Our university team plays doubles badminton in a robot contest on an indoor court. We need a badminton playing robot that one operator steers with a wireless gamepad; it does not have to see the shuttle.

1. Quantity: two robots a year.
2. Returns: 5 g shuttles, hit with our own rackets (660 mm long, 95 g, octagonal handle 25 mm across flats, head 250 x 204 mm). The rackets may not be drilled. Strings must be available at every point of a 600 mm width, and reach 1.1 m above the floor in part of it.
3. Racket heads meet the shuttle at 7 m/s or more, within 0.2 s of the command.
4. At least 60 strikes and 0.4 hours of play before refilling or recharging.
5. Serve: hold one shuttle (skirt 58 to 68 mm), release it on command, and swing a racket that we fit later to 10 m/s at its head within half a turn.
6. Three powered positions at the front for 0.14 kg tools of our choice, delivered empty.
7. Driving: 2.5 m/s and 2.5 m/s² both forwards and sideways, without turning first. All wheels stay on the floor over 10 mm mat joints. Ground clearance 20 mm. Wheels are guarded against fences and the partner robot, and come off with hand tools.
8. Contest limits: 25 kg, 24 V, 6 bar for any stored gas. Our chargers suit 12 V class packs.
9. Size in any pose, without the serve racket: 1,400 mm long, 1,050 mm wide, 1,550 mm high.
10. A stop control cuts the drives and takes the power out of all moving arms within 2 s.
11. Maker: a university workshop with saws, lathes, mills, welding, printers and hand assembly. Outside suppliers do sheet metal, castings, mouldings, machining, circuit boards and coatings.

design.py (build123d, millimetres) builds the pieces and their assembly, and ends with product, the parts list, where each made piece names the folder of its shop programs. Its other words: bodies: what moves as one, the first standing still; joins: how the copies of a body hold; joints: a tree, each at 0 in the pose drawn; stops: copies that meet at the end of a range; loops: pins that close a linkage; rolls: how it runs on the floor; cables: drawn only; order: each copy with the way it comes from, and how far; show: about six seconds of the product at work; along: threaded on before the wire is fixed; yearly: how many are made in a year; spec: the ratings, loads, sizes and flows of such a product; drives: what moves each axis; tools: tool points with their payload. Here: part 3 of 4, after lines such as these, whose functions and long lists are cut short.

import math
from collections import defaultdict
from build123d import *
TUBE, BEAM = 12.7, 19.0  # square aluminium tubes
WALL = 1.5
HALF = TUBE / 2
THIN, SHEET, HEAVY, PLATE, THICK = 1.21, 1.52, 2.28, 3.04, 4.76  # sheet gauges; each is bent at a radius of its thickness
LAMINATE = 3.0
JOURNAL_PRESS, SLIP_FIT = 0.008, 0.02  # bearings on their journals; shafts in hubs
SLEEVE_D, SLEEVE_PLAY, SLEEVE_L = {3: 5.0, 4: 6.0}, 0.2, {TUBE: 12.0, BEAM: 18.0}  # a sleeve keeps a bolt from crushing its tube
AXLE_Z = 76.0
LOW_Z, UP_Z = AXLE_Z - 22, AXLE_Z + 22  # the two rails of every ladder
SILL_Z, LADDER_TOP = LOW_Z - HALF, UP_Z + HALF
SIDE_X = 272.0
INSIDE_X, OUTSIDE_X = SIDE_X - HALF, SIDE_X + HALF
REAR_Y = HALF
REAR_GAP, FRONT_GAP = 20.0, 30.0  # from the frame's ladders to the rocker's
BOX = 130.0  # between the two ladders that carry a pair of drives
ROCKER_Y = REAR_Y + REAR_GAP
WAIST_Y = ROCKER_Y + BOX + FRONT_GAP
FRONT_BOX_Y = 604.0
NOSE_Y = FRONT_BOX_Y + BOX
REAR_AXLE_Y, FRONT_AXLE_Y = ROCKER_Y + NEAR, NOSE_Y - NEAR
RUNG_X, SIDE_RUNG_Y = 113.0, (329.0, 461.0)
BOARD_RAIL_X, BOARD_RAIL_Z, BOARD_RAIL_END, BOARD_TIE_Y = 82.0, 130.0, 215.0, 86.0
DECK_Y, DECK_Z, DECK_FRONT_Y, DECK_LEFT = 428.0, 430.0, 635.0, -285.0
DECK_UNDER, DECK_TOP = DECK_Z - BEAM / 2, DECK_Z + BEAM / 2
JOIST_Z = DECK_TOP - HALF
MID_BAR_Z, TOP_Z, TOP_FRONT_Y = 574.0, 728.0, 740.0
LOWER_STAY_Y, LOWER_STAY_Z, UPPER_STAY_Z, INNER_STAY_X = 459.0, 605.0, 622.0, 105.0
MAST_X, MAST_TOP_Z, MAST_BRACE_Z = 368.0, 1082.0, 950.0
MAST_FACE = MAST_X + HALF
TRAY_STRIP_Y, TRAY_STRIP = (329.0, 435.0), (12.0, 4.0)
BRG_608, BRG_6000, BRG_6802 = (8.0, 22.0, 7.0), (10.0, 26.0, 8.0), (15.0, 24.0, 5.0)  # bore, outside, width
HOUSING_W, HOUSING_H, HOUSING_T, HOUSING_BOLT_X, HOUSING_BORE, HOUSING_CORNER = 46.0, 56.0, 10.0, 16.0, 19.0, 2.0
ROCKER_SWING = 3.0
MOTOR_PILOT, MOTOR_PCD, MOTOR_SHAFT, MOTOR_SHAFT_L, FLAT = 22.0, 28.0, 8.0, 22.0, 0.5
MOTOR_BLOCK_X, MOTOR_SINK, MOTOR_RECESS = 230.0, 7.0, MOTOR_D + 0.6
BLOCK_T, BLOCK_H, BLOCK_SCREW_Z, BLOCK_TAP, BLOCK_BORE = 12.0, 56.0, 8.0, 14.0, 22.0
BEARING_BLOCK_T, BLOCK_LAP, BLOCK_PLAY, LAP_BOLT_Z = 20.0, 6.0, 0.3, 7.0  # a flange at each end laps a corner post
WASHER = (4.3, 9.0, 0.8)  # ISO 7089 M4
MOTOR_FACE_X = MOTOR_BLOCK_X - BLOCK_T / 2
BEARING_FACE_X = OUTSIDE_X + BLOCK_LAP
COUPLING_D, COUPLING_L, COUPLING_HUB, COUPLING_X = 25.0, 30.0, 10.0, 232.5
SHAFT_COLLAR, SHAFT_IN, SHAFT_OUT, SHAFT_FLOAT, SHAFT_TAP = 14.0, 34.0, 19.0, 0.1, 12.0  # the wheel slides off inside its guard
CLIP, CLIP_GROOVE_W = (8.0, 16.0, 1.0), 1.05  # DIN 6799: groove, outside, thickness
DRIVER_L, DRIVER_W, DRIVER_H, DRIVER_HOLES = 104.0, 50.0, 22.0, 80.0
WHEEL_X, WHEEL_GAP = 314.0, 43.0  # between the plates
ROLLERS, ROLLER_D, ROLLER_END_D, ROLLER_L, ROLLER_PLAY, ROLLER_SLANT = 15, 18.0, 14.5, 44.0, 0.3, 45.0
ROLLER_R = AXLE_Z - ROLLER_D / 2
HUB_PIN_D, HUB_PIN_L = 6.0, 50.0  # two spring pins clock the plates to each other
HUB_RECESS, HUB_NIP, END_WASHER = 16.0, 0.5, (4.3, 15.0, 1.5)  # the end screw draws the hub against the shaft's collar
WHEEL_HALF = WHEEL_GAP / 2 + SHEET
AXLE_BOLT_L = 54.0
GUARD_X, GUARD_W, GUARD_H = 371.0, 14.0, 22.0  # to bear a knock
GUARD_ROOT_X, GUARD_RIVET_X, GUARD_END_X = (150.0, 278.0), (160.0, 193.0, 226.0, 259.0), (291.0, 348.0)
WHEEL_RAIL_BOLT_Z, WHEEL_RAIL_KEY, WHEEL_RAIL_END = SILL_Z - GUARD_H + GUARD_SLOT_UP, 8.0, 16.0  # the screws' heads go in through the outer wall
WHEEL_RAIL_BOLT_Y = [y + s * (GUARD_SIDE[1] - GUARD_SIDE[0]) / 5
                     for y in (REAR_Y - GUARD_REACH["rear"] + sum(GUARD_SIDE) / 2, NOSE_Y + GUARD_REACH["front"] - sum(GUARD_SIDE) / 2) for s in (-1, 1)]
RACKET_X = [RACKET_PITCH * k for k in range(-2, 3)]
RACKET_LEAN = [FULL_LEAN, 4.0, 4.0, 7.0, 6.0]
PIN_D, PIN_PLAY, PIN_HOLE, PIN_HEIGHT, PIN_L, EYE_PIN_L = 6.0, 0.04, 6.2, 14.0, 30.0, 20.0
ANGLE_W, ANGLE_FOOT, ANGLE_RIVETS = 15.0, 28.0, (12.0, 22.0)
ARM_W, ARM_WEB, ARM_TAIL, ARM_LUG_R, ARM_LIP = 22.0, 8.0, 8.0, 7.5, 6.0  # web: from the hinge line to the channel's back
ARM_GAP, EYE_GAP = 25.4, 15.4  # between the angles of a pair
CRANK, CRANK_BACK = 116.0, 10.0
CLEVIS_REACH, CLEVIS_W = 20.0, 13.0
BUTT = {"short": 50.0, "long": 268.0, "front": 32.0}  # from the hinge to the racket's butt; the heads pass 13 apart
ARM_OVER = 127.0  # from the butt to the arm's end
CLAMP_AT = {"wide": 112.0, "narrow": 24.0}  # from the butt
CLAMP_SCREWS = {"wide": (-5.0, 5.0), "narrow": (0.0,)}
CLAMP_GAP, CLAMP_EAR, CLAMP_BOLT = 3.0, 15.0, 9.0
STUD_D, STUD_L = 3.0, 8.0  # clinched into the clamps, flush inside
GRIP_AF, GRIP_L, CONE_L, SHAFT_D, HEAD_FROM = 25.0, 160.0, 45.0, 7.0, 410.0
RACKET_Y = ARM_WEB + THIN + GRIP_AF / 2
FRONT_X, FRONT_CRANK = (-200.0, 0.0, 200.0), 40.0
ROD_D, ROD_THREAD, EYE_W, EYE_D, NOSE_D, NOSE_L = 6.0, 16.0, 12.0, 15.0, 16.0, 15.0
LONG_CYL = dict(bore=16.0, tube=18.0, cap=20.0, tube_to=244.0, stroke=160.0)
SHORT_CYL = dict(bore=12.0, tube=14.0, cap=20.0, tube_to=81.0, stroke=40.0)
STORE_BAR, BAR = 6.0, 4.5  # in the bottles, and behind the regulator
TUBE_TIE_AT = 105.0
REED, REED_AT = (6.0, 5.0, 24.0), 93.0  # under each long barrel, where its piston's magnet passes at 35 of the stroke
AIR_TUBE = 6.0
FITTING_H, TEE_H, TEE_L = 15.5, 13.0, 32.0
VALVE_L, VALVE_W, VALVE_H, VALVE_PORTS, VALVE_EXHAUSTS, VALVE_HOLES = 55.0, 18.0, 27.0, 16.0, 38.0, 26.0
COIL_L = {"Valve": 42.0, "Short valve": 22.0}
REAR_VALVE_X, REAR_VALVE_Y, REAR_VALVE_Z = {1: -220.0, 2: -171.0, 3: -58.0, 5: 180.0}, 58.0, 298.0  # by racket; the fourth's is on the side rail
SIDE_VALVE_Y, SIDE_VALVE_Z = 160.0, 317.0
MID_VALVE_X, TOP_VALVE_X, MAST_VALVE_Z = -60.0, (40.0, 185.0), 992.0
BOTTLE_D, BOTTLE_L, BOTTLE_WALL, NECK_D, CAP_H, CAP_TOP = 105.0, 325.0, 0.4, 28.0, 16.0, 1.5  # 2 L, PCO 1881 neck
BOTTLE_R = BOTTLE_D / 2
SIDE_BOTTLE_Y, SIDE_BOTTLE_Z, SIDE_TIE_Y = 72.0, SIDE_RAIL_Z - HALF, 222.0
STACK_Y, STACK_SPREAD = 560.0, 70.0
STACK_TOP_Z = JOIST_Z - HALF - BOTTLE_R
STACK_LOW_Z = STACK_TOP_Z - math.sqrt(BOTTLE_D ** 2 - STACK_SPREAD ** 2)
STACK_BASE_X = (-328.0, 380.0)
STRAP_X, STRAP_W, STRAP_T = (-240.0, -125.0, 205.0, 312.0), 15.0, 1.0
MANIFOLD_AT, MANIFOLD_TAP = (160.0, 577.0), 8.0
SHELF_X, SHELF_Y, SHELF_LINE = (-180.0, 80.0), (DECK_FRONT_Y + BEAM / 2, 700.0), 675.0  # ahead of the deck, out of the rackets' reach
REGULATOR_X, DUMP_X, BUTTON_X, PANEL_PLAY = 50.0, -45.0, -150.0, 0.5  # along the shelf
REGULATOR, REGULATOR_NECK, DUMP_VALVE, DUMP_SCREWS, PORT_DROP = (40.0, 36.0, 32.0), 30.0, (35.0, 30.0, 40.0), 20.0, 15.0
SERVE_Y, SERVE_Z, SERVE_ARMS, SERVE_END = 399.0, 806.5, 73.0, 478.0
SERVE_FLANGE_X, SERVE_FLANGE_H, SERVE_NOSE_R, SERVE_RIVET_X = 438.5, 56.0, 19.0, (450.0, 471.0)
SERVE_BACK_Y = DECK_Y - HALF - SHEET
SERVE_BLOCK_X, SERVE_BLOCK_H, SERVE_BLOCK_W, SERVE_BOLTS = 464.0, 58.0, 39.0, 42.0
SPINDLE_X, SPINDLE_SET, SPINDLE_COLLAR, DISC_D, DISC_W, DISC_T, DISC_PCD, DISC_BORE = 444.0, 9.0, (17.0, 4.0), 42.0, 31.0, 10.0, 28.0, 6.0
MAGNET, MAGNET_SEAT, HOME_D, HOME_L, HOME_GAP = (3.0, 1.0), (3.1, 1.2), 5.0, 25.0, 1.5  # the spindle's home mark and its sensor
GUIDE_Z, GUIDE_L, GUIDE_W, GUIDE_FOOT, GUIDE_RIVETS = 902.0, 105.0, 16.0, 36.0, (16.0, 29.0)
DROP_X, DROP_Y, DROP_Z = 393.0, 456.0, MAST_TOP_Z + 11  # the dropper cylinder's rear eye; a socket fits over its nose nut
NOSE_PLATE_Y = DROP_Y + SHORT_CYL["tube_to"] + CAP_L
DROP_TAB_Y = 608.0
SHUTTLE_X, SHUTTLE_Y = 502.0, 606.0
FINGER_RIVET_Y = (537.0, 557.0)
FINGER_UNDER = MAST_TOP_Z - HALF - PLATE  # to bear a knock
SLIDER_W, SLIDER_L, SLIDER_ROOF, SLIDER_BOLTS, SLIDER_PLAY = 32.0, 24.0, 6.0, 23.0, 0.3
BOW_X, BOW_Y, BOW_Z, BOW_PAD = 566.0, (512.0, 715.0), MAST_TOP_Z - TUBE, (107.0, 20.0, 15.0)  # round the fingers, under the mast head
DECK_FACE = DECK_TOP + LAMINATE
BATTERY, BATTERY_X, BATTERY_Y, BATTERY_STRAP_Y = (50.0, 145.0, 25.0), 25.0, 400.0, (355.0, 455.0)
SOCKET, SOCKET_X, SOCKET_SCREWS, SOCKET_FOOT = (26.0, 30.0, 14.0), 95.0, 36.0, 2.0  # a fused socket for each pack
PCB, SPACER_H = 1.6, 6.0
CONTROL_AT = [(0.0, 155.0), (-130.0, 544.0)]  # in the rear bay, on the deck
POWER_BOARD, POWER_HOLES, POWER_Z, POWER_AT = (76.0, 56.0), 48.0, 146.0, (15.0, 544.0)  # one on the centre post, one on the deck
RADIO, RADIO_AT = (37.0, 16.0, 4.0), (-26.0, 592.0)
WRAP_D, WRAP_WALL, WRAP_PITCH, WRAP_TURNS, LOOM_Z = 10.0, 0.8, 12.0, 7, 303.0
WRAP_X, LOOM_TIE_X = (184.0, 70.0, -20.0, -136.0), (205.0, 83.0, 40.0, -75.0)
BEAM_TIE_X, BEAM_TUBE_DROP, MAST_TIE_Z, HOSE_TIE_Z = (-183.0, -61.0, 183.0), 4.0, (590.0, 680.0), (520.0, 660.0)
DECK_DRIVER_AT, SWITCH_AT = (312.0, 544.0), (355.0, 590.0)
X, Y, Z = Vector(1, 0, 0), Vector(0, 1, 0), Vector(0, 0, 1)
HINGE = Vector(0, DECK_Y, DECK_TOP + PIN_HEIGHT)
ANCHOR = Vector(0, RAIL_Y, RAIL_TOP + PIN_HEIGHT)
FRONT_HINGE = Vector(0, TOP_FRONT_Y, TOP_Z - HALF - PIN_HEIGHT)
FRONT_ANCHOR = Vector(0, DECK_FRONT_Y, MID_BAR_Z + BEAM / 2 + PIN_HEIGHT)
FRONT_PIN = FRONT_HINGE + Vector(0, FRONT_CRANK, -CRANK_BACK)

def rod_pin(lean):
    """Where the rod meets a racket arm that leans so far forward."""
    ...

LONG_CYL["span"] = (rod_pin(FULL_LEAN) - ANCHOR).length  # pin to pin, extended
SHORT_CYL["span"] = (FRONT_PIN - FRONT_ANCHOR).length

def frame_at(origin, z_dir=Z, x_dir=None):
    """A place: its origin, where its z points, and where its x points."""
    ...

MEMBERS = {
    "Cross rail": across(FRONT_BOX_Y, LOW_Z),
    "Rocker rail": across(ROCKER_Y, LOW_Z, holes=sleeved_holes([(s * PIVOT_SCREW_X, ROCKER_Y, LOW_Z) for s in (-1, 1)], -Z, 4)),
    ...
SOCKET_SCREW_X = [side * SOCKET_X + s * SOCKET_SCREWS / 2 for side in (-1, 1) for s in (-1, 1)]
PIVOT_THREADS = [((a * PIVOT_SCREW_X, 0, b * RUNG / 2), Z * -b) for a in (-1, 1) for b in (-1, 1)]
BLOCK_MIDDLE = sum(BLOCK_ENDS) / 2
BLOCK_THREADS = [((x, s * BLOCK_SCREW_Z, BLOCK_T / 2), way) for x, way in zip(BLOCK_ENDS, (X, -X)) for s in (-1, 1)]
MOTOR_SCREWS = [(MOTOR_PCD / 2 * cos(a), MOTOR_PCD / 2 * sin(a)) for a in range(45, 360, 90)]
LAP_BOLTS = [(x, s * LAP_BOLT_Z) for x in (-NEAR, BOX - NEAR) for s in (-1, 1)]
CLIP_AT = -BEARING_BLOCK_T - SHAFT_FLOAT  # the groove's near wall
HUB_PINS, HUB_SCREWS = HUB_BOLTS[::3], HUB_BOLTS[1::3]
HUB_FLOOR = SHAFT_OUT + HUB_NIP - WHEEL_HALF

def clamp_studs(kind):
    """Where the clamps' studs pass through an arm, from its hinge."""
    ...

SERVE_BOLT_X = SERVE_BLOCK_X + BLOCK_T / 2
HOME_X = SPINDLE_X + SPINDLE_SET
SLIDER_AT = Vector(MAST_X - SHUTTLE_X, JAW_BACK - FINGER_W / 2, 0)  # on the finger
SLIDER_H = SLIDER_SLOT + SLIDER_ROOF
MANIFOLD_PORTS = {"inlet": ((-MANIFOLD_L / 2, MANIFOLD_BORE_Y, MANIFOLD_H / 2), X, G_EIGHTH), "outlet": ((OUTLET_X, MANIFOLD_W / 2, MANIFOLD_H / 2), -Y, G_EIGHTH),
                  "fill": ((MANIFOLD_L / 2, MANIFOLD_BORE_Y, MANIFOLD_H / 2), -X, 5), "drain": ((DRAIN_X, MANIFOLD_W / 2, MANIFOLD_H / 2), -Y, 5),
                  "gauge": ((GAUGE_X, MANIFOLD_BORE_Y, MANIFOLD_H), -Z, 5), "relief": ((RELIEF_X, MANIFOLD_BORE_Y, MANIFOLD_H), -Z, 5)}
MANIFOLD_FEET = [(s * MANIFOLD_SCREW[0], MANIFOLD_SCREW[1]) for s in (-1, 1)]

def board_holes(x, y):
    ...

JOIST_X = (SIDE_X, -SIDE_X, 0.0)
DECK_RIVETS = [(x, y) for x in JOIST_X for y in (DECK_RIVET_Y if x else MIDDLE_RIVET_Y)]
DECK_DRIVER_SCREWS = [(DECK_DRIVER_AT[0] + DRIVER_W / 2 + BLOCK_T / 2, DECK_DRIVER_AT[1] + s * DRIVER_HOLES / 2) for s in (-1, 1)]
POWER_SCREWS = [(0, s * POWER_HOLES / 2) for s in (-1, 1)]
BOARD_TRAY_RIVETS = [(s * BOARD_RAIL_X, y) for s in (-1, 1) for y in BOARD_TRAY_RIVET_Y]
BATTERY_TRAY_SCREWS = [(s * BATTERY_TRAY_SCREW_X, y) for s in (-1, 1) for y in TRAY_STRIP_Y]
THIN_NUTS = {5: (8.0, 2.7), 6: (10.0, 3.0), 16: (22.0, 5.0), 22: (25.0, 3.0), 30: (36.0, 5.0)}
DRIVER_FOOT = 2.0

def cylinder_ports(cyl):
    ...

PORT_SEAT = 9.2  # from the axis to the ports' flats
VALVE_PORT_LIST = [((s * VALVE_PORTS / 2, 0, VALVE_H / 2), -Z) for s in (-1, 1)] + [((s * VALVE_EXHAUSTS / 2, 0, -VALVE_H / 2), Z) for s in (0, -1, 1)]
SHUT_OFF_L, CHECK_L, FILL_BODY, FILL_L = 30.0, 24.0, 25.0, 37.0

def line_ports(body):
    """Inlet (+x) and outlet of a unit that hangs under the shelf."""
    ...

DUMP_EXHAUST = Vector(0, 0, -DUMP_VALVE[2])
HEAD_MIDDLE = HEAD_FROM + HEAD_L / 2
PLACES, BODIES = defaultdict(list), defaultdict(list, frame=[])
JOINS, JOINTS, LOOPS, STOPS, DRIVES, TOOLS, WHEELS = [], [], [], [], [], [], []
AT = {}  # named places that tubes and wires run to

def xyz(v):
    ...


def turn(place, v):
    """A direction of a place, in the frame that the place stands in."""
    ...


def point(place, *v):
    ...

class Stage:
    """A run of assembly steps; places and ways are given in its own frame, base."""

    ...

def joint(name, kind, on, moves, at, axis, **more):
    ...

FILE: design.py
class Weldment(Stage):
    """Tubes that are TIG welded wherever the end of one meets another."""

    def __init__(self, *args, **more):
        super().__init__(*args, **more)
        self.tubes = []

    def weld(self, kind, *moves, way=Z):
        member, names = MEMBERS[kind], []
        for move in moves or [(0, 0, 0)]:
            place = (move if isinstance(move, Location) else Pos(*move)) * member.place
            names.append(self.put(kind, place, way=way, travel=40))
            self.meet(names[-1], member, place)
        return names if len(names) > 1 else names[0]

    def meet(self, name, member, place):
        new = (name, member, Plane(place), [point(place, 0, 0, z) for z in (0, member.length)])
        for old in self.tubes:
            if any(self.touches(p, *b[1:3]) for a, b in ((new, old), (old, new)) for p in a[3]):
                JOINS.append([name, old[0], "weld"])
        self.tubes.append(new)

    @staticmethod
    def touches(p, member, plane):
        d, reach = p - plane.origin, member.size / 2 + 0.05
        return abs(d.dot(plane.x_dir)) < reach and abs(d.dot(plane.y_dir)) < reach and -0.05 < d.dot(plane.z_dir) < member.length + 0.05


RIGHT, LEFT = (0, 0, 0), (-2 * SIDE_X, 0, 0)
RAISE = UP_Z - LOW_Z
robot = Weldment()


# ---------------------------------------------------------------- base
def turned_round(y, dz=0.0):
    """Half a turn about the upright through (0, y), and a lift."""
    return Pos(0, 2 * y, dz) * Rot(0, 0, 180)


def block_posts(stage, y, out):
    """The four uprights that the drive blocks are screwed to; the rungs' sleeves go in from out, the posts' from the middle."""
    straight, reversed_ = Pos(0, y - FRONT_BOX_Y, 0), turned_round((y + FRONT_BOX_Y) / 2)
    stage.weld("Corner post", straight, reversed_)
    move = reversed_ if out.Y > 0 else straight
    stage.weld("Block rung", move, move * Pos(-2 * MOTOR_BLOCK_X, 0, 0))


rear_sill = robot.weld("Rear sill")
robot.weld("Rear post", RIGHT, LEFT)
robot.weld("Rung", RIGHT, (-2 * RUNG_X, 0, 0))
robot.weld("Pivot rail")
robot.weld("Fender bar", RIGHT, LEFT, way=Y)
robot.weld("Waist post", RIGHT, LEFT, way=Y)
robot.weld("Pivot rail", turned_round((WAIST_Y + REAR_Y) / 2, -RAISE))
robot.weld("Rung", *[(dx, WAIST_Y - REAR_Y, 0) for dx in (0, -2 * RUNG_X)])
robot.weld("Pivot rail", turned_round((WAIST_Y + REAR_Y) / 2))
low_rails = robot.weld("Side rail", RIGHT, LEFT)
tray_strips = [robot.put("Tray strip", frame_at((-INSIDE_X, y, LOW_Z), X, Y), way=Z) for y in TRAY_STRIP_Y]
JOINS.extend([strip, rail, "weld"] for strip in tray_strips for rail in low_rails)
robot.weld("Rung", *[(s * SIDE_X - RUNG_X, y - REAR_Y, 0) for s in (1, -1) for y in SIDE_RUNG_Y])
robot.weld("Side rail", (0, 0, RAISE), (-2 * SIDE_X, 0, RAISE))
robot.weld("Cross rail")
block_posts(robot, FRONT_BOX_Y, -Y)
robot.weld("Rung", (-RUNG_X, FRONT_BOX_Y - REAR_Y, 0))
robot.weld("Cross rail", (0, 0, RAISE))

# ---------------------------------------------------------------- rear bay, anchor rail
robot.weld("Stub", *[(dx, dy, 0) for dx in (0, -2 * BOARD_RAIL_X) for dy in (0, WAIST_Y - REAR_Y)])
board_rails = robot.weld("Board rail", RIGHT, (-2 * BOARD_RAIL_X, 0, 0))
robot.weld("Board tie")
robot.weld("Centre post")
robot.weld("Rear brace", RIGHT, turned_round(REAR_Y))
anchor_rail = robot.weld("Anchor rail")
robot.weld("Deck post", RIGHT, LEFT)
bottle_rails = robot.weld("Bottle rail", RIGHT, LEFT)
robot.weld("Side brace", RIGHT, LEFT)

# ---------------------------------------------------------------- deck, upper frame, mast
robot.weld("Cross tube")
robot.weld("Hanger")
robot.weld("Right knee")
robot.weld("Left knee")
robot.weld("Mast strut")
hinge_beam = robot.weld("Hinge beam")
mast = robot.weld("Mast", way=X)
joists = [*robot.weld("Joist", RIGHT, LEFT), robot.weld("Middle joist")]
mast_link = robot.weld("Mast link")
front_post = robot.weld("Front post")
front_beam = robot.weld("Front beam")
SHELF = Pos(0, SHELF_LINE, DECK_UNDER)
JOINS.append([robot.put("Front shelf", SHELF, way=Y), front_beam, "weld"])
robot.weld("Upper post", RIGHT, LEFT)
robot.weld("Lower stay", RIGHT, LEFT)
mid_bar = robot.weld("Mid bar")
robot.weld("Upper stay", RIGHT, LEFT)
robot.weld("Inner stay", RIGHT, (-2 * INNER_STAY_X, 0, 0))
robot.weld("Top bar")
robot.weld("Top link", RIGHT, LEFT)
front_bar = robot.weld("Front bar")
robot.weld("Mast link", (0, 0, TOP_Z - JOIST_Z))
robot.weld("Mast brace")
serve_arms = robot.weld("Serve arm", RIGHT, (0, 0, SERVE_ARMS), way=X)
mast_head = robot.weld("Mast head")
JOINS.append([robot.put("Nose plate", frame_at((DROP_X, NOSE_PLATE_Y, DROP_Z), Y), way=X), mast_head, "weld"])

REAR_VALVES = {k: frame_at((x, REAR_VALVE_Y, REAR_VALVE_Z), Z, Y) for k, x in REAR_VALVE_X.items()}
SIDE_VALVE = frame_at((INSIDE_X - PLATE - VALVE_W / 2, SIDE_VALVE_Y, SIDE_VALVE_Z), Z, Y)
VALVE_SIDE = {k: -1 if k == 2 else 1 for k in REAR_VALVES}  # the second is screwed on from the side away from the first
for k, place in REAR_VALVES.items():
    face = -VALVE_W / 2 if VALVE_SIDE[k] > 0 else VALVE_W / 2 + PLATE
    JOINS.append([robot.put("Valve plate", place * frame_at((0, face, 0), -Y), way=Y), anchor_rail, "weld"])
JOINS.append([robot.put("Valve plate", SIDE_VALVE * frame_at((0, -VALVE_W / 2 - PLATE, 0), Y), way=-X), bottle_rails[0], "weld"])

# ---------------------------------------------------------------- drive boxes
CORNERS = {"rear right": (1, REAR_AXLE_Y, Y), "rear left": (-1, REAR_AXLE_Y, Y), "front right": (1, FRONT_AXLE_Y, -Y), "front left": (-1, FRONT_AXLE_Y, -Y)}
WHEEL_DRIVE = {"rated": 0.9, "peak": 3.4, "speed": 2400}  # 0.06 N m at the motor, 19:1, 80%


def axle(corner):
    """z runs outward along the axle from the robot's middle, x toward the farther ladder."""
    side, y, far = CORNERS[corner]
    return frame_at((0, y, AXLE_Z), X * side, far)


def keyed(corner):
    """The turn about the axle that brings keys and clamp screws to the top."""
    return Rot(0, 0, 90 if turn(axle(corner), Y).Z > 0 else -90)


def fit_motor(stage, corner):
    """Motor and coupling of one wheel, on their block, against the rear ladder of their box."""
    side, y, far = CORNERS[corner]
    wheel = f"{corner} wheel"
    drive = Stage(f"{corner} drive", stage.body, axle(corner))
    drive.put("Motor block", frame_at((0, 0, MOTOR_FACE_X + BLOCK_T), -Z))
    motor = drive.unit(Pos(0, 0, MOTOR_FACE_X) * keyed(corner), ("Wheel motor", None), ("Wheel motor shaft", wheel), way=-Z)
    drive.put("M3x10 screw with thread lock", *[Pos(a, b, MOTOR_FACE_X + BLOCK_T - MOTOR_SINK) for a, b in MOTOR_SCREWS])
    coupling = drive.put("Coupling", Pos(0, 0, COUPLING_X) * keyed(corner), body=wheel)
    JOINS.append([coupling, motor[1], "clamp"])
    stage.take(drive, Y, 20)
    screw_motor_block(stage, corner, -Y)
    DRIVES.append({"joint": wheel, "by": motor, **WHEEL_DRIVE})
    joint(wheel, "hinge", stage.body, wheel, (side * WHEEL_X, y, AXLE_Z), X)
    return coupling


def screw_motor_block(stage, corner, out):
    """Into the end that looks out."""
    base = axle(corner)
    ends = [point(base, x, b, MOTOR_BLOCK_X) for (x, b, _), into in BLOCK_THREADS if turn(base, into).dot(out) < 0]
    stage.screw_through("M4x25 screw", ends, out)


def fit_bearings(stage, corner, coupling):
    """A bearing block with its shaft goes in from outside, and is bolted through both corner posts.

    No press force passes through balls: the shaft goes into the outboard bearing while its inner ring lies on a hollow anvil;
    a tube on the outer ring presses both into the block; a sleeve on both rings presses the inboard bearing home, with the shaft's end and the block backed."""
    base, wheel, out = axle(corner), f"{corner} wheel", X * CORNERS[corner][0]
    rings = ("Wheel bearing outer ring", None), ("Wheel bearing inner ring", wheel)
    pressed = Stage(f"{corner} shaft", stage.body, base * Pos(0, 0, BEARING_FACE_X))
    outboard = pressed.unit(Pos(0, 0, -BRG_6000[2]), *rings)
    shaft = pressed.put("Wheel shaft", keyed(corner), travel=SHAFT_IN + 5, body=wheel)
    support = Stage(f"{corner} bearing block", stage.body, pressed.base)
    block = support.put("Bearing block", Rot(180, 0, 0))
    support.take(pressed, Z, SHAFT_IN + 5)
    inboard = support.unit(Pos(0, 0, -BEARING_BLOCK_T), *rings, way=-Z)
    clip = support.put("Shaft clip", keyed(corner) * Pos(0, 0, CLIP_AT - CLIP[2]), way=turn(keyed(corner), -X), travel=15, body=wheel)
    support.put("Key", keyed(corner), way=turn(keyed(corner), X), travel=10, body=wheel)
    JOINS.extend(join for outer, inner in (outboard, inboard) for join in ([outer, block, "press"], [shaft, inner, "press"]))
    JOINS.extend([[clip, shaft, "snap"], [coupling, shaft, "clamp"]])
    stage.take(support, out, 40)
    for end in (LAP_BOLTS[:2], LAP_BOLTS[2:]):
        posts, window = [point(base, x, y, OUTSIDE_X) for x, y in end], turn(base, X) * math.copysign(30, end[0][0])
        stage.lead_in("M4 sleeve", [frame_at(p - out * WALL, -out) for p in posts], -out * (TUBE + 2), window)
        stage.put("M4 washer", *[frame_at(p + out * BLOCK_LAP, out) for p in posts], travel=5)
        stage.put("M4x30 screw", *[frame_at(p + out * (BLOCK_LAP + WASHER[2]), out) for p in posts], travel=32)
        stage.lead_in("M4 lock nut", [frame_at(p - out * (WALL + SLEEVE_L[TUBE]), -out) for p in posts], -out * 12, window)


def fit_box(stage, end, front_ladder):
    """Two motors, the ladder that shuts them in, their wheels' bearings, and their drivers."""
    couplings = {corner: fit_motor(stage, corner) for corner in CORNERS if end in corner}
    stage.take(front_ladder, Y, 30)
    for corner, coupling in couplings.items():
        screw_motor_block(stage, corner, Y)
        fit_bearings(stage, corner, coupling)
        AT[f"{corner} driver"] = driver = frame_at(point(axle(corner), BLOCK_MIDDLE, 0, MOTOR_BLOCK_X) + Z * BLOCK_H / 2, Z, X * CORNERS[corner][0])
        stage.put("Motor driver", driver)
        stage.put("M3x10 screw", *[driver * Pos(0, s * DRIVER_HOLES / 2, DRIVER_FOOT) for s in (-1, 1)])


def rocker_ladder(name, y, out):
    """Welded, then fitted with its pivot block; gives the stage and its top rail."""
    stage = Weldment(name, "rocker")
    stage.weld("Rocker rail", (0, y - ROCKER_Y, 0))
    block_posts(stage, y, out)
    top = stage.weld("Rocker rail", Pos(0, y - ROCKER_Y, 2 * AXLE_Z) * Rot(0, 180, 0))
    stage.put("Pivot block", Pos(0, y, AXLE_Z), way=out)
    for way in (Z, -Z):
        stage.screw_through("M4x25 screw with thread lock", [Vector(0, y, AXLE_Z) + Vector(mouth) for mouth, into in PIVOT_THREADS if into.dot(way) < 0], way)
    return stage, top

def fit_wheel(corner):
    side, y, far = CORNERS[corner]
    hand, wheel = side * int(far.Y), f"{corner} wheel"
    plate = "Right hand wheel plate" if hand > 0 else "Left hand wheel plate"
    stage = Stage(wheel, wheel, frame_at((side * WHEEL_X, y, AXLE_Z), X * side, -Z))
    hub = stage.put("Wheel hub", Rot(0, 0, 180))
    plates = [stage.put(plate, face) for face in (Location(), Rot(180, 0, 0))]
    pins = stage.put("Spring pin", *[Pos(a, b, -HUB_PIN_L / 2) for a, b in HUB_PINS], travel=HUB_PIN_L)
    JOINS.extend([pin, piece, "press"] for pin in pins for piece in (hub, *plates))  # drawn as closed by their holes; free, they are 6.4 across
    stage.bolt("M5x60 screw", "M5 lock nut", [(a, b, -WHEEL_HALF) for a, b in HUB_SCREWS], -Z, 2 * WHEEL_HALF)
    rollers, end = [], ROLLER_L / 2 + ROLLER_PLAY + SHEET
    for k in range(ROLLERS):
        place = Rot(0, 0, 360 / ROLLERS * k) * Pos(ROLLER_R, 0, 0) * Rot(-ROLLER_SLANT * hand, 0, 0)
        body = f"{corner} roller {k + 1}"
        rollers.append(stage.put("Roller", place, way=turn(place, X), travel=25, body=body))
        stage.put("Roller axle", place * Pos(0, 0, end), travel=AXLE_BOLT_L + 2)
        stage.put("M3 lock nut", place * Rot(180, 0, 0) * Pos(0, 0, end), travel=10)
        joint(body, "hinge", wheel, body, (stage.base * place).position, turn(stage.base * place, Z))
    robot.take(stage, X * side, SHAFT_OUT + 5)
    robot.put("End washer", stage.base * Pos(0, 0, HUB_FLOOR), body=wheel)
    robot.put("M4x12 screw with thread lock", stage.base * Pos(0, 0, HUB_FLOOR + END_WASHER[2]), body=wheel, travel=40)
    JOINS.append([robot.put("Hub plug", stage.base * Pos(0, 0, WHEEL_HALF), body=wheel, travel=10), hub, "press"])
    WHEELS.append([wheel, *rollers])


nose = Weldment("nose ladder")
front_sill = nose.weld("Front sill")
block_posts(nose, NOSE_Y, Y)
nose.weld("Rung", (-RUNG_X, NOSE_Y - REAR_Y, 0))
nose.weld("Cross rail", (0, BOX, RAISE))
rocker, rocker_top = rocker_ladder("rocker", ROCKER_Y, -Y)
fit_box(rocker, "rear", rocker_ladder("rocker's front ladder", ROCKER_Y + BOX, Y)[0])
fit_box(robot, "front", nose)

# ---------------------------------------------------------------- rocker
for s, rail in zip((1, -1), board_rails):
    buffer = robot.put("Rocker buffer", Pos(s * BOARD_RAIL_X, ROCKER_Y, BOARD_RAIL_Z - HALF), way=-Z)
    JOINS.append([buffer, rail, "glue"])  # by its own adhesive
    STOPS.append({"joint": "rocker", "at": -s * ROCKER_SWING, "between": [rocker_top, buffer]})
pivots = []
for y, out, end, gap in ((REAR_Y - HALF, -Y, "Rear", REAR_GAP), (WAIST_Y + HALF, Y, "Front", FRONT_GAP)):
    base = frame_at((0, y, AXLE_Z), out)
    housing = Stage(f"{end.lower()} pivot", base=base)
    plate = housing.put("Pivot housing", Location())
    rings = housing.unit(Pos(0, 0, HOUSING_T - BRG_608[2]), ("Pivot bearing outer ring", None), ("Pivot bearing inner ring", "rocker"))
    JOINS.append([rings[0], plate, "press"])
    robot.take(housing, out, 30)
    faces = [point(base, a * HOUSING_BOLT_X, b * RAISE / 2, 0) for a in (-1, 1) for b in (-1, 1)]
    robot.screw_through("M4x30 screw", faces, -out)
    robot.put("M4 lock nut", *[frame_at(p + out * HOUSING_T, out) for p in faces], travel=16)
    robot.put(f"{end} pivot spacer", base * Pos(0, 0, -gap), way=-out, travel=20, body="rocker")
    pivots.append((f"{end} rocker screw with thread lock", base * Pos(0, 0, HOUSING_T)))
robot.take(rocker, -Z, 90)
for screw, place in pivots:
    robot.put(screw, place, body="rocker", travel=55)
joint("rocker", "hinge", "frame", "rocker", (0, REAR_AXLE_Y, AXLE_Z), Y, range=[-ROCKER_SWING, ROCKER_SWING], holds_by="load")  # an uneven floor moves it
JOINTS.insert(0, JOINTS.pop())

for corner in CORNERS:
    fit_wheel(corner)

for corner, (side, _, _) in CORNERS.items():
    y, sill = (REAR_Y, rear_sill) if "rear" in corner else (NOSE_Y, front_sill)
    name = robot.put(f"{corner.capitalize()} guard", Pos(0, y, SILL_Z), way=-Z, travel=60)
    robot.rivet("Guard rivet", [(side * x, y, SILL_Z - PLATE) for x in GUARD_RIVET_X], -Z, name, [sill] * len(GUARD_RIVET_X))

for side, move in ((1, Location()), (-1, turned_round((WHEEL_RAIL_BOLT_Y[0] + WHEEL_RAIL_BOLT_Y[-1]) / 2))):
    out, faces = X * side, [Vector(side * GUARD_X, y, WHEEL_RAIL_BOLT_Z) for y in WHEEL_RAIL_BOLT_Y]
    robot.put("Wheel rail", move * MEMBERS["Wheel rail"].place, way=out)
    robot.put("M4x12 screw", *[frame_at(p + out * WALL, out) for p in faces], travel=32)
    robot.put("M4 washer", *[frame_at(p - out * PLATE, -out) for p in faces], travel=12)
    robot.put("M4 lock nut", *[frame_at(p - out * (PLATE + WASHER[2]), -out) for p in faces], travel=16)


# ---------------------------------------------------------------- trays, boards, batteries
def mount_board(piece, place, holes, tube=None):
    """A board on spacers; place lies on the face of the tray or tube that carries it."""
    up = turn(place, Z)
    robot.put("Board spacer", *[place * Pos(x, y, 0) for x, y in holes])
    AT[f"{piece} {len(PLACES[piece]) + 1}"] = place * Pos(0, 0, SPACER_H + PCB)
    robot.put(piece, place * Pos(0, 0, SPACER_H))
    heads = [point(place, x, y, SPACER_H + PCB) for x, y in holes]
    robot.bolt("M3x30 screw" if tube else "M3x16 screw", "M3 lock nut", heads, up, SPACER_H + PCB + (0 if tube else LAMINATE), tube)


tray_z = BOARD_RAIL_Z + HALF
name = robot.put("Board tray", Pos(0, 0, tray_z))
robot.rivet("Tray rivet", [(x, y, tray_z + LAMINATE) for x, y in BOARD_TRAY_RIVETS], Z, name, [board_rails[x < 0] for x, _ in BOARD_TRAY_RIVETS])
mount_board("Control board", Pos(*CONTROL_AT[0], tray_z + LAMINATE), board_holes(0, 0))
mount_board("Power board", frame_at((0, 0, POWER_Z), -Y), POWER_SCREWS, TUBE)

tray_z = LOW_Z + TRAY_STRIP[1] / 2
battery_tray = robot.put("Battery tray", Pos(0, 0, tray_z), travel=90)
robot.bolt("M3x12 screw", "M3 lock nut", [(x, y, tray_z + LAMINATE) for x, y in BATTERY_TRAY_SCREWS], Z, LAMINATE + TRAY_STRIP[1])
AT |= {f"socket {s}": Pos(s * SOCKET_X, TRAY_STRIP_Y[0], tray_z) for s in (1, -1)}
robot.put("Battery socket", AT["socket 1"], AT["socket -1"])
robot.bolt("M3x12 screw", "M3 lock nut", [(x, TRAY_STRIP_Y[0], tray_z + SOCKET_FOOT) for x in SOCKET_SCREW_X], Z, SOCKET_FOOT + TRAY_STRIP[1])
AT |= {f"battery {s}": Pos(s * BATTERY_X, BATTERY_Y, tray_z + LAMINATE) for s in (1, -1)}
batteries = [robot.put("Battery", AT[f"battery {s}"], travel=90) for s in (1, -1)]
for y in BATTERY_STRAP_Y:
    robot.tie("Battery strap", Pos(0, y, tray_z + LAMINATE) * Rot(90, 0, 0), *batteries, battery_tray)

deck_plate = robot.put("Deck plate", Pos(0, 0, DECK_TOP), way=-X, travel=680)
robot.rivet("Tray rivet", [(x, y, DECK_FACE) for x, y in DECK_RIVETS], Z, deck_plate, [joists[JOIST_X.index(x)] for x, _ in DECK_RIVETS])
mount_board("Control board", Pos(*CONTROL_AT[1], DECK_FACE), board_holes(0, 0))
mount_board("Power board", Pos(*POWER_AT, DECK_FACE), POWER_SCREWS)
JOINS.append([robot.put("Radio", Pos(*RADIO_AT, DECK_FACE)), deck_plate, "glue"])  # double-sided tape
robot.put("Stop switch", Pos(*SWITCH_AT, DECK_FACE) * Rot(0, 0, 90), way=-Z)
robot.put("Switch nut", Pos(*SWITCH_AT, DECK_FACE))
AT["serve driver"] = Pos(DECK_DRIVER_SCREWS[0][0], DECK_DRIVER_AT[1], DECK_FACE + SPACER_H)
robot.put("Board spacer", *[Pos(x, y, DECK_FACE) for x, y in DECK_DRIVER_SCREWS])
robot.put("Motor driver", AT["serve driver"])
robot.bolt("M3x16 screw", "M3 lock nut", [(x, y, DECK_FACE + SPACER_H + DRIVER_FOOT) for x, y in DECK_DRIVER_SCREWS], Z, DRIVER_FOOT + SPACER_H + LAMINATE)

# ---------------------------------------------------------------- manifold and valves
manifold = Stage("manifold", base=Pos(*MANIFOLD_AT, DECK_FACE))
manifold.put("Manifold", Location())
port = {key: frame_at(mouth, -into) for key, (mouth, into, _) in MANIFOLD_PORTS.items()}
port["outlet"] *= Rot(0, 0, 180)  # the hand valve's knob faces up
for key, piece in (("inlet", "Large fitting"), ("fill", "Check valve"), ("gauge", "Gauge"), ("relief", "Relief valve"), ("drain", "Drain cock"), ("outlet", "Shut off valve")):
    manifold.put(piece, port[key])
    AT[key] = manifold.base * port[key]
manifold.put("Large fitting", port["outlet"] * Pos(0, 0, SHUT_OFF_L))
AT["outlet"] *= Pos(0, 0, SHUT_OFF_L)
robot.take(manifold, Z, 30)
robot.put("M3x10 screw with thread lock", *[frame_at((MANIFOLD_AT[0] + x, MANIFOLD_AT[1] + y, DECK_TOP), -Z) for x, y in MANIFOLD_FEET])


def fit_line_unit(piece, x, body, outlet, exhaust=None):
    """A unit of the air line, with its fittings, from under the shelf."""
    stage = Stage(piece.lower(), base=SHELF * Pos(x, 0, 0))
    stage.put(piece, Location())
    for key, fitted, (mouth, into) in zip(("in", "out"), ("Large fitting", outlet), line_ports(body)):
        stage.put(fitted, frame_at(mouth, -into))
        AT[f"{stage.name} {key}"] = stage.base * frame_at(mouth, -into)
    if exhaust:
        stage.put(exhaust, frame_at(DUMP_EXHAUST, -Z))
    robot.take(stage, -Z, 50)
    return stage.base


robot.put("Regulator nut", fit_line_unit("Regulator", REGULATOR_X, REGULATOR, "Large fitting") * Pos(0, 0, PLATE), travel=45)
AT["dump valve"] = fit_line_unit("Dump valve", DUMP_X, DUMP_VALVE, "Large tee", "Dump throttle")
robot.put("M3x8 screw with thread lock", *[AT["dump valve"] * Pos(0, s * DUMP_SCREWS / 2, PLATE) for s in (-1, 1)])
AT["button"] = SHELF * Pos(BUTTON_X, 0, PLATE)
robot.put("Stop button", AT["button"], travel=45)
robot.put("Button nut", SHELF * frame_at((BUTTON_X, 0, 0), -Z), travel=45)


def fit_valve(name, place, screw, through=None, side=1, last=False, tee_turn=0, piece="Valve", nuts_on_valve=False):
    """A valve with its fittings, bolted from the given side to a valve plate, or through a tube of this size. last: the end of a supply line."""
    valve = Stage(f"{name} valve", base=place)
    valve.put(piece, Location())
    valve.put("Exhaust throttle", *[Pos(mouth) * Rot(180, 0, 0) for mouth, _ in VALVE_PORT_LIST[3:]])
    outlets = [Pos(mouth) for mouth, _ in VALVE_PORT_LIST[:2]]
    inlet = Pos(VALVE_PORT_LIST[2][0]) * Rot(180, 0, 0) * Rot(0, 0, tee_turn)
    valve.put("Fitting", *outlets)
    valve.put("Fitting" if last else "Tee", inlet)
    AT[f"{name} valve"] = {"body": place, "A": place * outlets[0], "B": place * outlets[1], "P": place * inlet, "coil": COIL_L[piece]}
    way = turn(place, Y * side)
    robot.take(valve, way, 20)
    heads = [point(place, s * VALVE_HOLES / 2, side * VALVE_W / 2, 0) for s in (-1, 1)]
    if nuts_on_valve:
        sleeves = [p - way * (VALVE_W + WALL) for p in heads]
        robot.put("Short sleeve", *[frame_at(p, -way) for p in sleeves])
        robot.bolt(screw, "M3 lock nut", [p - way * SLEEVE_L[TUBE] for p in sleeves], -way, SLEEVE_L[TUBE] + WALL + VALVE_W)
    else:
        robot.bolt(screw, "M3 lock nut", heads, way, VALVE_W + (0 if through else PLATE), through)


for k, place in reversed(REAR_VALVES.items()):
    fit_valve(f"racket {k}", place, "M3x30 screw", side=VALVE_SIDE[k], tee_turn=90)
fit_valve("racket 4", SIDE_VALVE, "M3x30 screw")
fit_valve("front 1", frame_at((MID_VALVE_X, DECK_FRONT_Y - BEAM / 2 - VALVE_W / 2, MID_BAR_Z), Z, -X), "M3x45 screw", BEAM)
for k, x in enumerate(TOP_VALVE_X):
    fit_valve(f"front {k + 2}", Pos(x, DECK_FRONT_Y + HALF + VALVE_W / 2, TOP_Z), "M3x40 screw", TUBE, last=k == 1)
fit_valve("dropper", frame_at((MAST_FACE + VALVE_W / 2, DECK_Y, MAST_VALVE_Z), Y, -Z), "M3x40 screw", TUBE, side=-1, last=True, piece="Short valve", nuts_on_valve=True)  # away from the fifth racket


# ---------------------------------------------------------------- cylinders and arms
def fit_angles(pin, gap, up, tube):
    """A pair of pivot angles riveted to a tube, for a pin along x."""
    for s in (1, -1):
        place = frame_at(pin - up * PIN_HEIGHT + X * s * gap / 2, up, X * s)
        name = robot.put("Pivot angle", place, travel=20)
        robot.rivet("Heavy rivet", [point(place, r, 0, HEAVY) for r in ANGLE_RIVETS], up, name, [tube] * 2)


def fit_pin(piece, at, length, body="frame"):
    robot.put(piece, frame_at(at + X * length / 2, X), travel=length + 11, body=body)
    robot.put("M5 lock nut", frame_at(at - X * length / 2, -X), travel=12, body=body)


def cylinder_stage(name, cyl, piece, base, fixed):
    """A cylinder with its two fittings."""
    stage = Stage(f"{name} cylinder", fixed, base)
    parts = stage.unit(Location(), (f"{piece} cylinder", None), (f"{piece} piston rod", f"{name} rod"))
    ports = [frame_at((0, PORT_SEAT, z), Y) for z in cylinder_ports(cyl)]
    stage.put("Fitting", *ports)
    AT[f"{name} cylinder"] = {"body": base, "rear": base * ports[0], "front": base * ports[1]}
    push = BAR / 10 * math.pi * cyl["bore"] ** 2 / 4
    pull = push - BAR / 10 * math.pi * ROD_D ** 2 / 4
    return stage, parts, {"rated": round(pull), "peak": round(push)}


def fit_linkage(name, cyl, piece, anchor, hinge, pin, arm, speed):
    """Pins a cylinder and its arm to the frame and to each other."""
    barrel, rod, span = f"{name} barrel", f"{name} rod", (pin - anchor).length
    aim = (pin - anchor).normalized()
    out = cyl["span"] - span  # what is left of the stroke
    out = out if out > 0.01 else 0.0
    base = frame_at(anchor, aim, -X)
    stage, parts, force = cylinder_stage(name, cyl, piece, base, barrel)
    PLACES[f"{piece} piston rod"][-1] *= Pos(0, 0, -out)
    seat = span - CLEVIS_REACH
    stage.put("M6 thin nut", Pos(0, 0, seat - HEAVY - THIN_NUTS[6][1]), body=rod)
    stage.put("Clevis", Pos(0, 0, span), body=rod)
    stage.put("M6 lock nut", Pos(0, 0, seat), body=rod)
    if cyl is LONG_CYL:
        robot.take(arm, Z, 40)
        robot.take(stage, turn(base, Y), 40)
    else:
        robot.take(stage, turn(base, Y), 15)
        robot.take(arm, Y, 70)
    fit_pin("Arm pin", hinge, PIN_L)
    fit_pin("Eye pin", anchor, EYE_PIN_L)
    fit_pin("Arm pin", pin, PIN_L, rod)
    travel = [round(out - cyl["stroke"], 2), round(out, 2)]
    joint(f"{name} pivot", "hinge", "frame", barrel, anchor, X)
    joint(f"{name} stroke", "slide", barrel, rod, anchor + aim * cyl["tube_to"], aim, range=travel)
    joint(name, "hinge", "frame", arm.body, hinge, X)
    LOOPS.append({"between": [rod, arm.body], "at": xyz(pin), "axis": xyz(X)})
    STOPS.extend({"joint": f"{name} stroke", "at": end, "between": parts[::-1]} for end in travel)
    DRIVES.append({"joint": f"{name} stroke", "by": parts, **force, "speed": speed})
    AT[f"{name} travel"] = travel
    return parts[0]


def arm_stage(name, piece, base, crank):
    stage = Stage(f"{name} arm", f"{name} arm", base)
    arm = stage.put(piece, Location())
    JOINS.extend([bush, arm, "press"] for bush in stage.put("Arm bush", frame_at((0, 0, 0), X), frame_at((0, -CRANK_BACK, crank), X)))
    return stage


for k, x in enumerate(FRONT_X):
    name, shift = f"front {k + 1}", X * x
    fit_angles(FRONT_ANCHOR + shift, EYE_GAP, Z, mid_bar)
    fit_angles(FRONT_HINGE + shift, ARM_GAP, -Z, front_bar)
    arm = arm_stage(name, "Front arm", frame_at(FRONT_HINGE + shift, Y, -X), FRONT_CRANK)
    fit_linkage(name, SHORT_CYL, "Short", FRONT_ANCHOR + shift, FRONT_HINGE + shift, FRONT_PIN + shift, arm, speed=500)
    TOOLS.append({"on": BODIES[arm.body][0], "at": xyz(point(arm.base, 0, ARM_WEB, BUTT["front"] + CLAMP_AT["wide"])), "payload_kg": 0.14})  # a racket with its clamps

for x in RACKET_X:
    fit_angles(ANCHOR + X * x, EYE_GAP, Z, anchor_rail)
    fit_angles(HINGE + X * x, ARM_GAP, Z, hinge_beam)
for k in (0, 2, 4, 1, 3):  # the short arms first
    name, kind, shift, lean = f"racket {k + 1}", "long" if k % 2 else "short", X * RACKET_X[k], RACKET_LEAN[k]
    arm = arm_stage(name, f"{kind.capitalize()} arm", Pos(HINGE + shift) * Rot(-lean, 0, 0), CRANK)
    racket = Stage(name, arm.body, arm.base * Pos(0, RACKET_Y, BUTT[kind]))
    head, shaft = ("Black racket head", "White racket shaft") if k == 4 else ("Racket head", "Racket shaft")
    clamps = []
    for clamp, z in CLAMP_AT.items():
        mount = Stage(f"{name} {clamp} clamp", arm.body, racket.base * Pos(0, 0, z))
        clamps.append(mount.put(f"{clamp.capitalize()} clamp", Location()))
        for dz in CLAMP_SCREWS[clamp]:
            JOINS.append([mount.put("Clamp stud", frame_at((0, -GRIP_AF / 2, dz), -Y), way=Y, travel=STUD_L + 2), clamps[-1], "press"])
        arm.take(mount, Y, 15)
    arm.put("M3 lock nut", *[frame_at((0, ARM_WEB - THIN, z), -Y) for z in clamp_studs(kind)])
    grip, _, _, strings = racket.unit(Location(), ("Racket grip", None), (shaft, None), (head, None), ("Racket strings", None))
    arm.take(racket, Z, ARM_OVER + 5)
    ear = CLAMP_GAP / 2 + THIN
    arm.bolt("M3x12 screw", "M3 lock nut", [(GRIP_AF / 2 + CLAMP_BOLT, RACKET_Y - ear, z) for z in clamp_studs(kind)], -Y, 2 * ear)
    JOINS.extend([clamp, grip, "clamp"] for clamp in clamps)
    barrel = fit_linkage(name, LONG_CYL, "Long", ANCHOR + shift, HINGE + shift, rod_pin(lean) + shift, arm, speed=1700)
    base = AT[f"{name} cylinder"]["body"]
    reed = robot.put("Reed switch", base * Pos(0, 0, REED_AT), way=turn(base, -Y), travel=15, body=f"{name} barrel")
    robot.tie("Tube tie", base * Pos(0, 0, TUBE_TIE_AT), barrel, reed, body=f"{name} barrel")
    TOOLS.append({"on": strings, "at": xyz(point(racket.base, 0, 0, HEAD_MIDDLE)), "payload_kg": 0.005})

# ---------------------------------------------------------------- serve unit
AT["serve"] = serve_axis = frame_at((SERVE_FLANGE_X, SERVE_Y, SERVE_Z), X, Y)
bracket = robot.put("Serve bracket", serve_axis, way=-Y)
robot.rivet("Sheet rivet", [(x, SERVE_BACK_Y, SERVE_Z + s * SERVE_ARMS / 2) for s in (-1, 1) for x in SERVE_RIVET_X], -Y, bracket, [a for a in serve_arms for _ in SERVE_RIVET_X])
flats = Rot(0, 0, 180)  # the set screw faces the rear
motor = robot.unit(serve_axis * flats, ("Serve motor", None), ("Serve motor shaft", "serve spindle"), way=-X)
robot.put("M3x8 screw with thread lock", *[serve_axis * Pos(a, b, SHEET) for a, b in MOTOR_SCREWS])
support = Stage("serve block", base=serve_axis * Pos(0, 0, SERVE_BLOCK_X - SERVE_FLANGE_X))
block = support.put("Serve block", Location())
rings = support.unit(Pos(0, 0, BLOCK_T - BRG_6802[2]), ("Serve bearing outer ring", None), ("Serve bearing inner ring", "serve spindle"))
robot.take(support, -Y, 50)
robot.bolt("M4x50 screw", "M4 lock nut", [(SERVE_BOLT_X, SERVE_BACK_Y - SERVE_BLOCK_W, SERVE_Z + s * SERVE_BOLTS / 2) for s in (-1, 1)], -Y, SERVE_BLOCK_W + SHEET)
marked = Stage("serve spindle", "serve spindle", serve_axis * Pos(0, 0, SPINDLE_X - SERVE_FLANGE_X) * flats)
spindle = marked.put("Serve spindle", Location())
JOINS.append([marked.put("Home magnet", frame_at((MAGNET_SEAT[1] - (BRG_6802[0] - SLIP_FIT) / 2, 0, SPINDLE_SET), -X), travel=5), spindle, "glue"])
robot.take(marked, X, 40)
robot.put("M3x4 set screw with thread lock", frame_at((HOME_X, SERVE_Y - (MOTOR_SHAFT / 2 - FLAT + 4), SERVE_Z), -Y), body="serve spindle")
AT["home"] = frame_at((HOME_X, SERVE_Y + BRG_6802[0] / 2 + HOME_GAP, SERVE_Z), Y)
robot.put("Sensor nut", frame_at((HOME_X, SERVE_BACK_Y, SERVE_Z), -Y), way=Z, travel=30)
robot.put("Home sensor", AT["home"], travel=HOME_L)
robot.put("Sensor nut", frame_at((HOME_X, SERVE_BACK_Y + SHEET, SERVE_Z), Y), travel=HOME_L)
JOINS.extend([[rings[0], block, "press"], [spindle, rings[1], "press"]])
joint("serve", "hinge", "frame", "serve spindle", serve_axis.position, X, range=[-180, 180])
DRIVES.append({"joint": "serve", "by": motor, "rated": 0.27, "peak": 1.0, "speed": 6000})  # the wheel motors' can, geared 5.2:1; 1000 rpm under load

name = robot.put("Guide strip", Pos(MAST_FACE, DECK_Y, GUIDE_Z), way=X)
robot.rivet("Plate rivet", [(MAST_FACE + PLATE, DECK_Y, GUIDE_Z + r) for r in GUIDE_RIVETS], X, name, [mast] * 2)

# ---------------------------------------------------------------- dropper
name = robot.put("Fixed finger", Pos(SHUTTLE_X, SHUTTLE_Y, FINGER_UNDER), way=-Z)
robot.rivet("Plate rivet", [(MAST_X, y, FINGER_UNDER) for y in FINGER_RIVET_Y], -Z, name, [mast_head] * 2)
drop_axis = frame_at((DROP_X, DROP_Y, DROP_Z), Y, -X)
stage, parts, force = cylinder_stage("dropper", SHORT_CYL, "Dropper", drop_axis, "frame")
robot.take(stage, -Y, 80)
robot.put("Nose nut", drop_axis * Pos(0, 0, NOSE_PLATE_Y + THICK - DROP_Y), travel=70)
robot.put("M6 thin nut", frame_at((DROP_X, DROP_TAB_Y - THIN_NUTS[6][1], DROP_Z), Y), body="dropper rod")
finger = Stage("moving finger", "dropper rod", Pos(SHUTTLE_X, SHUTTLE_Y + SHORT_CYL["stroke"], FINGER_UNDER - SLIDER_PLAY))
finger.put("Moving finger", Location())
roof = SLIDER_AT + Z * (PLATE + SLIDER_H)
finger.put("Finger slider", Pos(roof) * Rot(180, 0, 0), way=Z)
finger.bolt("M3x30 screw", "M3 lock nut", [roof + X * s * SLIDER_BOLTS / 2 for s in (-1, 1)], Z, SLIDER_H + PLATE)
robot.take(finger, Y, 65)
robot.put("M6 lock nut", frame_at((DROP_X, DROP_TAB_Y + PLATE, DROP_Z), Y), body="dropper rod")
joint("dropper", "slide", "frame", "dropper rod", (DROP_X, NOSE_PLATE_Y, DROP_Z), Y, range=[-SHORT_CYL["stroke"], 0])
STOPS.extend({"joint": "dropper", "at": end, "between": parts[::-1]} for end in (-SHORT_CYL["stroke"], 0))
DRIVES.append({"joint": "dropper", "by": parts, **force, "speed": 500})

bow = Weldment("finger bow")
bow_legs = bow.weld("Bow leg", RIGHT, (0, BOW_Y[1] - BOW_Y[0], 0))
bow_bar = bow.weld("Bow bar")
for s, y, leg in zip((-1, 1), BOW_Y, bow_legs):
    JOINS.append([bow.put("Bow pad", frame_at((BOW_X + HALF - BOW_PAD[0] / 2, y + s * HALF, BOW_Z), Y * s)), leg, "glue"])  # by its own adhesive
    JOINS.append([bow.put("Bow pad", frame_at((BOW_X + HALF, sum(BOW_Y) / 2 + s * (BOW_PAD[0] + 1) / 2, BOW_Z), X)), bow_bar, "glue"])
robot.take(bow, -Z, 40)
faces = [Vector(MAST_X, y, MAST_TOP_Z - HALF) for y in BOW_Y]
robot.screw_through("M4x35 screw", faces, Z)
robot.put("M4 sleeve", *[frame_at(p - Z * WALL, -Z) for p in faces], travel=32)  # from below the screws' ends
robot.put("M4 lock nut", *[frame_at(p - Z * (WALL + SLEEVE_L[TUBE]), -Z) for p in faces], travel=16)


# ---------------------------------------------------------------- air bottles
def fit_bottle(name, place, cap, way, travel, last=False):
    stage = Stage(f"{name} bottle", base=place * Pos(0, 0, BOTTLE_L + CAP_TOP))
    stage.put(cap, Location())
    stage.put("Fitting" if last else "Tee", Location())
    stage.put("M5 thin nut", Rot(180, 0, 0) * Pos(0, 0, CAP_TOP))
    bottle = stage.put("Bottle", Pos(0, 0, -BOTTLE_L - CAP_TOP), way=-Z)
    robot.take(stage, way, travel)
    AT[f"{name} bottle"] = stage.base
    return bottle


STACK = {"upper": (STACK_Y, STACK_TOP_Z), "rear": (STACK_Y - STACK_SPREAD, STACK_LOW_Z), "front": (STACK_Y + STACK_SPREAD, STACK_LOW_Z)}
for side, base_x, neck, caps in (("left", STACK_BASE_X[0], X, "BRR"), ("right", STACK_BASE_X[1], -X, "BBR")):
    stack = [fit_bottle(f"{side} {level}", frame_at((base_x, *STACK[level]), neck, Y if level == "upper" else Z), "Red cap" if cap == "R" else "Blue cap", -neck, 380)
             for level, cap in zip(STACK, caps)]
    for x in STRAP_X:
        if x * base_x > 0:
            robot.tie("Bottle strap", frame_at((x, 0, 0), X, Y), *stack[1:], deck_plate)
    JOINS.extend([stack[0], lower, "rests"] for lower in stack[1:])  # the deck's joists shut it in from above
for level, bottle, tube in zip(("rear", "front"), stack[1:], (mast_link, front_post)):
    JOINS.append([robot.tie("End strap", Pos(0, min(STACK[level][0] + 5, DECK_FRONT_Y), 0), bottle), tube, "glue"])  # by its own adhesive
for s, side, rail in zip((1, -1), ("right", "left"), bottle_rails):
    place = frame_at((s * (OUTSIDE_X + BOTTLE_R), SIDE_BOTTLE_Y, SIDE_BOTTLE_Z), Y, Z)
    bottle = fit_bottle(f"{side} side", place, "Red cap", X * s, 110, last=s < 0)
    robot.tie("Bottle tie", frame_at(point(place, 0, 0, SIDE_TIE_Y - SIDE_BOTTLE_Y), Y * -s, X * s), bottle, rail)

for x, tie_x in zip(WRAP_X, LOOM_TIE_X):
    wrap = robot.copy("Spiral wrap", frame_at((x, -WRAP_D / 2, LOOM_Z), X))
    robot.steps.append({"put": [wrap], "in_place": "wound"})
    robot.tie("Loom tie", frame_at((tie_x, 0, 0), X, Y), wrap, anchor_rail)

for x in BEAM_TIE_X:
    robot.tie("Beam tie", frame_at((x, DECK_Y, DECK_Z), -X, Z), hinge_beam)
for z in MAST_TIE_Z:
    robot.tie("Mast tie", Pos(MAST_X, DECK_Y, z), mast)
for z in HOSE_TIE_Z:
    robot.tie("Hose tie", Pos(MAST_X, DECK_FRONT_Y, z) * Rot(0, 0, 90), front_post)

FILL_AT = Vector(MAST_X + 45, DECK_FRONT_Y, 522)
robot.unit(Pos(FILL_AT), ("Fill coupling", None), ("Fill nipple", None), way=-Z)  # only its hose holds it


# ================================================================ tubes and wires
CABLES = []
BLUE, RED, BLACK, WHITE = "#1f8fe0 plastic", "#c81e1e plastic", "black rubber", "white plastic"
BATTERY_LEAD, POWER_LEAD, MOTOR_LEAD, SIGNAL_LEAD, REED_LEAD, RIBBON_CORE = 5.0, 3.5, 6.5, 2.5, 2.0, 1.2
XT60_PITCH, XT30_PITCH = 7.2, 5.0


def on(body, *points):
    return [(body, p) for p in points]


def stations(corners):
    """Body, point and direction along a run of corners, each rounded as widely as its legs allow. A corner is a point on the frame, or (body, point)."""
    bodies, points = zip(*[(c[0], Vector(c[1])) if isinstance(c, tuple) and len(c) == 2 else ("frame", Vector(c)) for c in corners])
    legs = [b - a for a, b in zip(points, points[1:])]
    ways = [leg.normalized() for leg in legs]
    turns = [0.0, *(math.radians(a.get_angle(b)) / 2 for a, b in zip(ways, ways[1:])), 0.0]
    room = [leg.length / max(math.tan(turns[k]) + math.tan(turns[k + 1]), 1e-3) for k, leg in enumerate(legs)]
    run = [(bodies[0], points[0], ways[0])]
    for k in range(1, len(legs)):
        radius, before, steps = min(room[k - 1], room[k]), ways[k - 1], 2 if turns[k] < 0.7 else 4
        start, inward = points[k] - before * radius * math.tan(turns[k]), (ways[k] - before * math.cos(2 * turns[k])) / max(math.sin(2 * turns[k]), 1e-3)
        first, last = steps // 2 * (bodies[k - 1] != bodies[k]), steps - steps // 2 * (bodies[k + 1] != bodies[k])  # a free span between two bodies
        for a in (2 * turns[k] * j / steps for j in range(first, last + 1)):
            run.append((bodies[k], start + (before * math.sin(a) + inward * (1 - math.cos(a))) * radius, before * math.cos(a) + inward * math.sin(a)))
    run.append((bodies[-1], points[-1], ways[-1]))
    return [run[0], *(b for a, b in zip(run, run[1:-1]) if min((b[1] - a[1]).length, (b[1] - points[-1]).length) > 2), run[-1]]


def cable(d, finish, *corners):
    CABLES.append({"d": d, "finish": finish, "through": [[body, xyz(p), xyz(way)] for body, p, way in stations(corners)]})


def cores(d, pitch, finishes, *corners):
    """Cores side by side, which start in a row along x."""
    run, side = [], X
    for body, p, way in stations(corners):
        side = (side - way * side.dot(way)).normalized()
        run.append((body, p, way, side))
    for k, finish in enumerate(finishes):
        shift = (k - (len(finishes) - 1) / 2) * pitch
        CABLES.append({"d": d, "finish": finish, "through": [[body, xyz(p + side * shift), xyz(way)] for body, p, way, side in run]})


def air(*corners):
    cable(AIR_TUBE, BLUE, *corners)


def out_of(place, reach, height=FITTING_H):
    """From a fitting's mouth, straight on."""
    return [point(place, 0, 0, height), point(place, 0, 0, height + reach)]


def into(place, reach, height=FITTING_H):
    return out_of(place, reach, height)[::-1]


def from_tee(place, way, reach):
    return [point(place, 0, 0, TEE_H) + way * (TEE_L / 2 + r) for r in (0, reach)]


def into_tee(place, way, reach):
    """Into the end that faces way."""
    return from_tee(place, way, reach)[::-1]


def valve_port(name, port):
    return AT[f"{name} valve"][port]


def cylinder_tubes(name, rear, front, rear_rise=35, front_rise=35):
    """The tubes between a cylinder's two ports and its valve's outlets."""
    ports, body = AT[f"{name} cylinder"], f"{name} barrel" if f"{name} barrel" in BODIES else "frame"
    air(*on(body, *out_of(ports["rear"], rear_rise)), *rear)
    air(*on(body, *out_of(ports["front"], front_rise)), *front)


# ---------------------------------------------------------------- air: valves to cylinders
def down_barrel(k, arch, to=78):
    """From the arch over the front port down through the tie."""
    base, lying = AT[f"racket {k} cylinder"]["body"], (LONG_CYL["tube"] + AIR_TUBE) / 2 + 0.3
    return on(f"racket {k} barrel", point(base, 0, arch, 185), *(point(base, 0, lying, z) for z in (TUBE_TIE_AT + 25, TUBE_TIE_AT, to)))


def outlets(name, a, b):
    return into(valve_port(name, "A"), a), into(valve_port(name, "B"), b)


a, b = outlets("racket 1", 36, 40)
cylinder_tubes("racket 1", [(-320, -12, 398), (-298, 28, 320), (-250, 110, 328), (-205, 110, 372), *a],
               [*down_barrel(1, 62), (-224, 26, 364), (-222, -24, 324), (-300, -24, 320), (-298, 45, 332), (-235, 135, 332), (-190, 130, 380), *b], rear_rise=44, front_rise=36)
for k, arch in ((2, 54), (3, 42), (5, 42)):
    a, b = outlets(f"racket {k}", 75.5, 34)
    cylinder_tubes(f"racket {k}", a, [*down_barrel(k, arch), *b], rear_rise=43.5, front_rise=26)
a, b = outlets("racket 4", 28, 34)
cylinder_tubes("racket 4", [(165, -30, 375), (190, -9, 322), (240, -9, 322), (290, -9, 322), (292, 60, 335), (296, 130, 374), *a],
               [*down_barrel(4, 44), (145, 10, 345), (185, -14, 329), (240, -14, 329), (297, -14, 329), (299, 60, 341), (302, 146, 380), *b], front_rise=26)

a, b = outlets("front 1", 62, 48)
cylinder_tubes("front 1", [(-130, 598, 665), *a], [(-150, 625, 690), *b])
a, b = outlets("front 2", 27, 23)
cylinder_tubes("front 2", [(94, 594, 664), (90, 612, 784), *a], [(98, 660, 690), (100, 604, 700), (98, 622, 780), *b], front_rise=30)
a, b = outlets("front 3", 30, 30)
cylinder_tubes("front 3", [(204, 590, 720), (182, 596, 787), *a], [(214, 604, 702), (216, 600, 787), *b], front_rise=32)
a, b = outlets("dropper", 31, 36)
cylinder_tubes("dropper", [(DROP_X + 36, DROP_Y - 22, DROP_Z + 48), (DROP_X + 24, 470, 1062), *a], [(DROP_X + 22, DROP_Y + 20, DROP_Z + 48), (DROP_X + 18, 470, 1040), *b], 23, 23)

# ---------------------------------------------------------------- air: fill hose, bottles, manifold, regulator, dump valve, and the two supply lines
cap = {name: AT[f"{name} bottle"] for name in [f"{side} {level}" for side in ("left", "right") for level in (*STACK, "side")]}
UNDER_BOTTLES, GAP_Y, UNDER_BEAM, BEHIND_BEAM = 230.0, 458.0, 398.0, 411.0  # the gap lies between the hinge beam and the deck plate
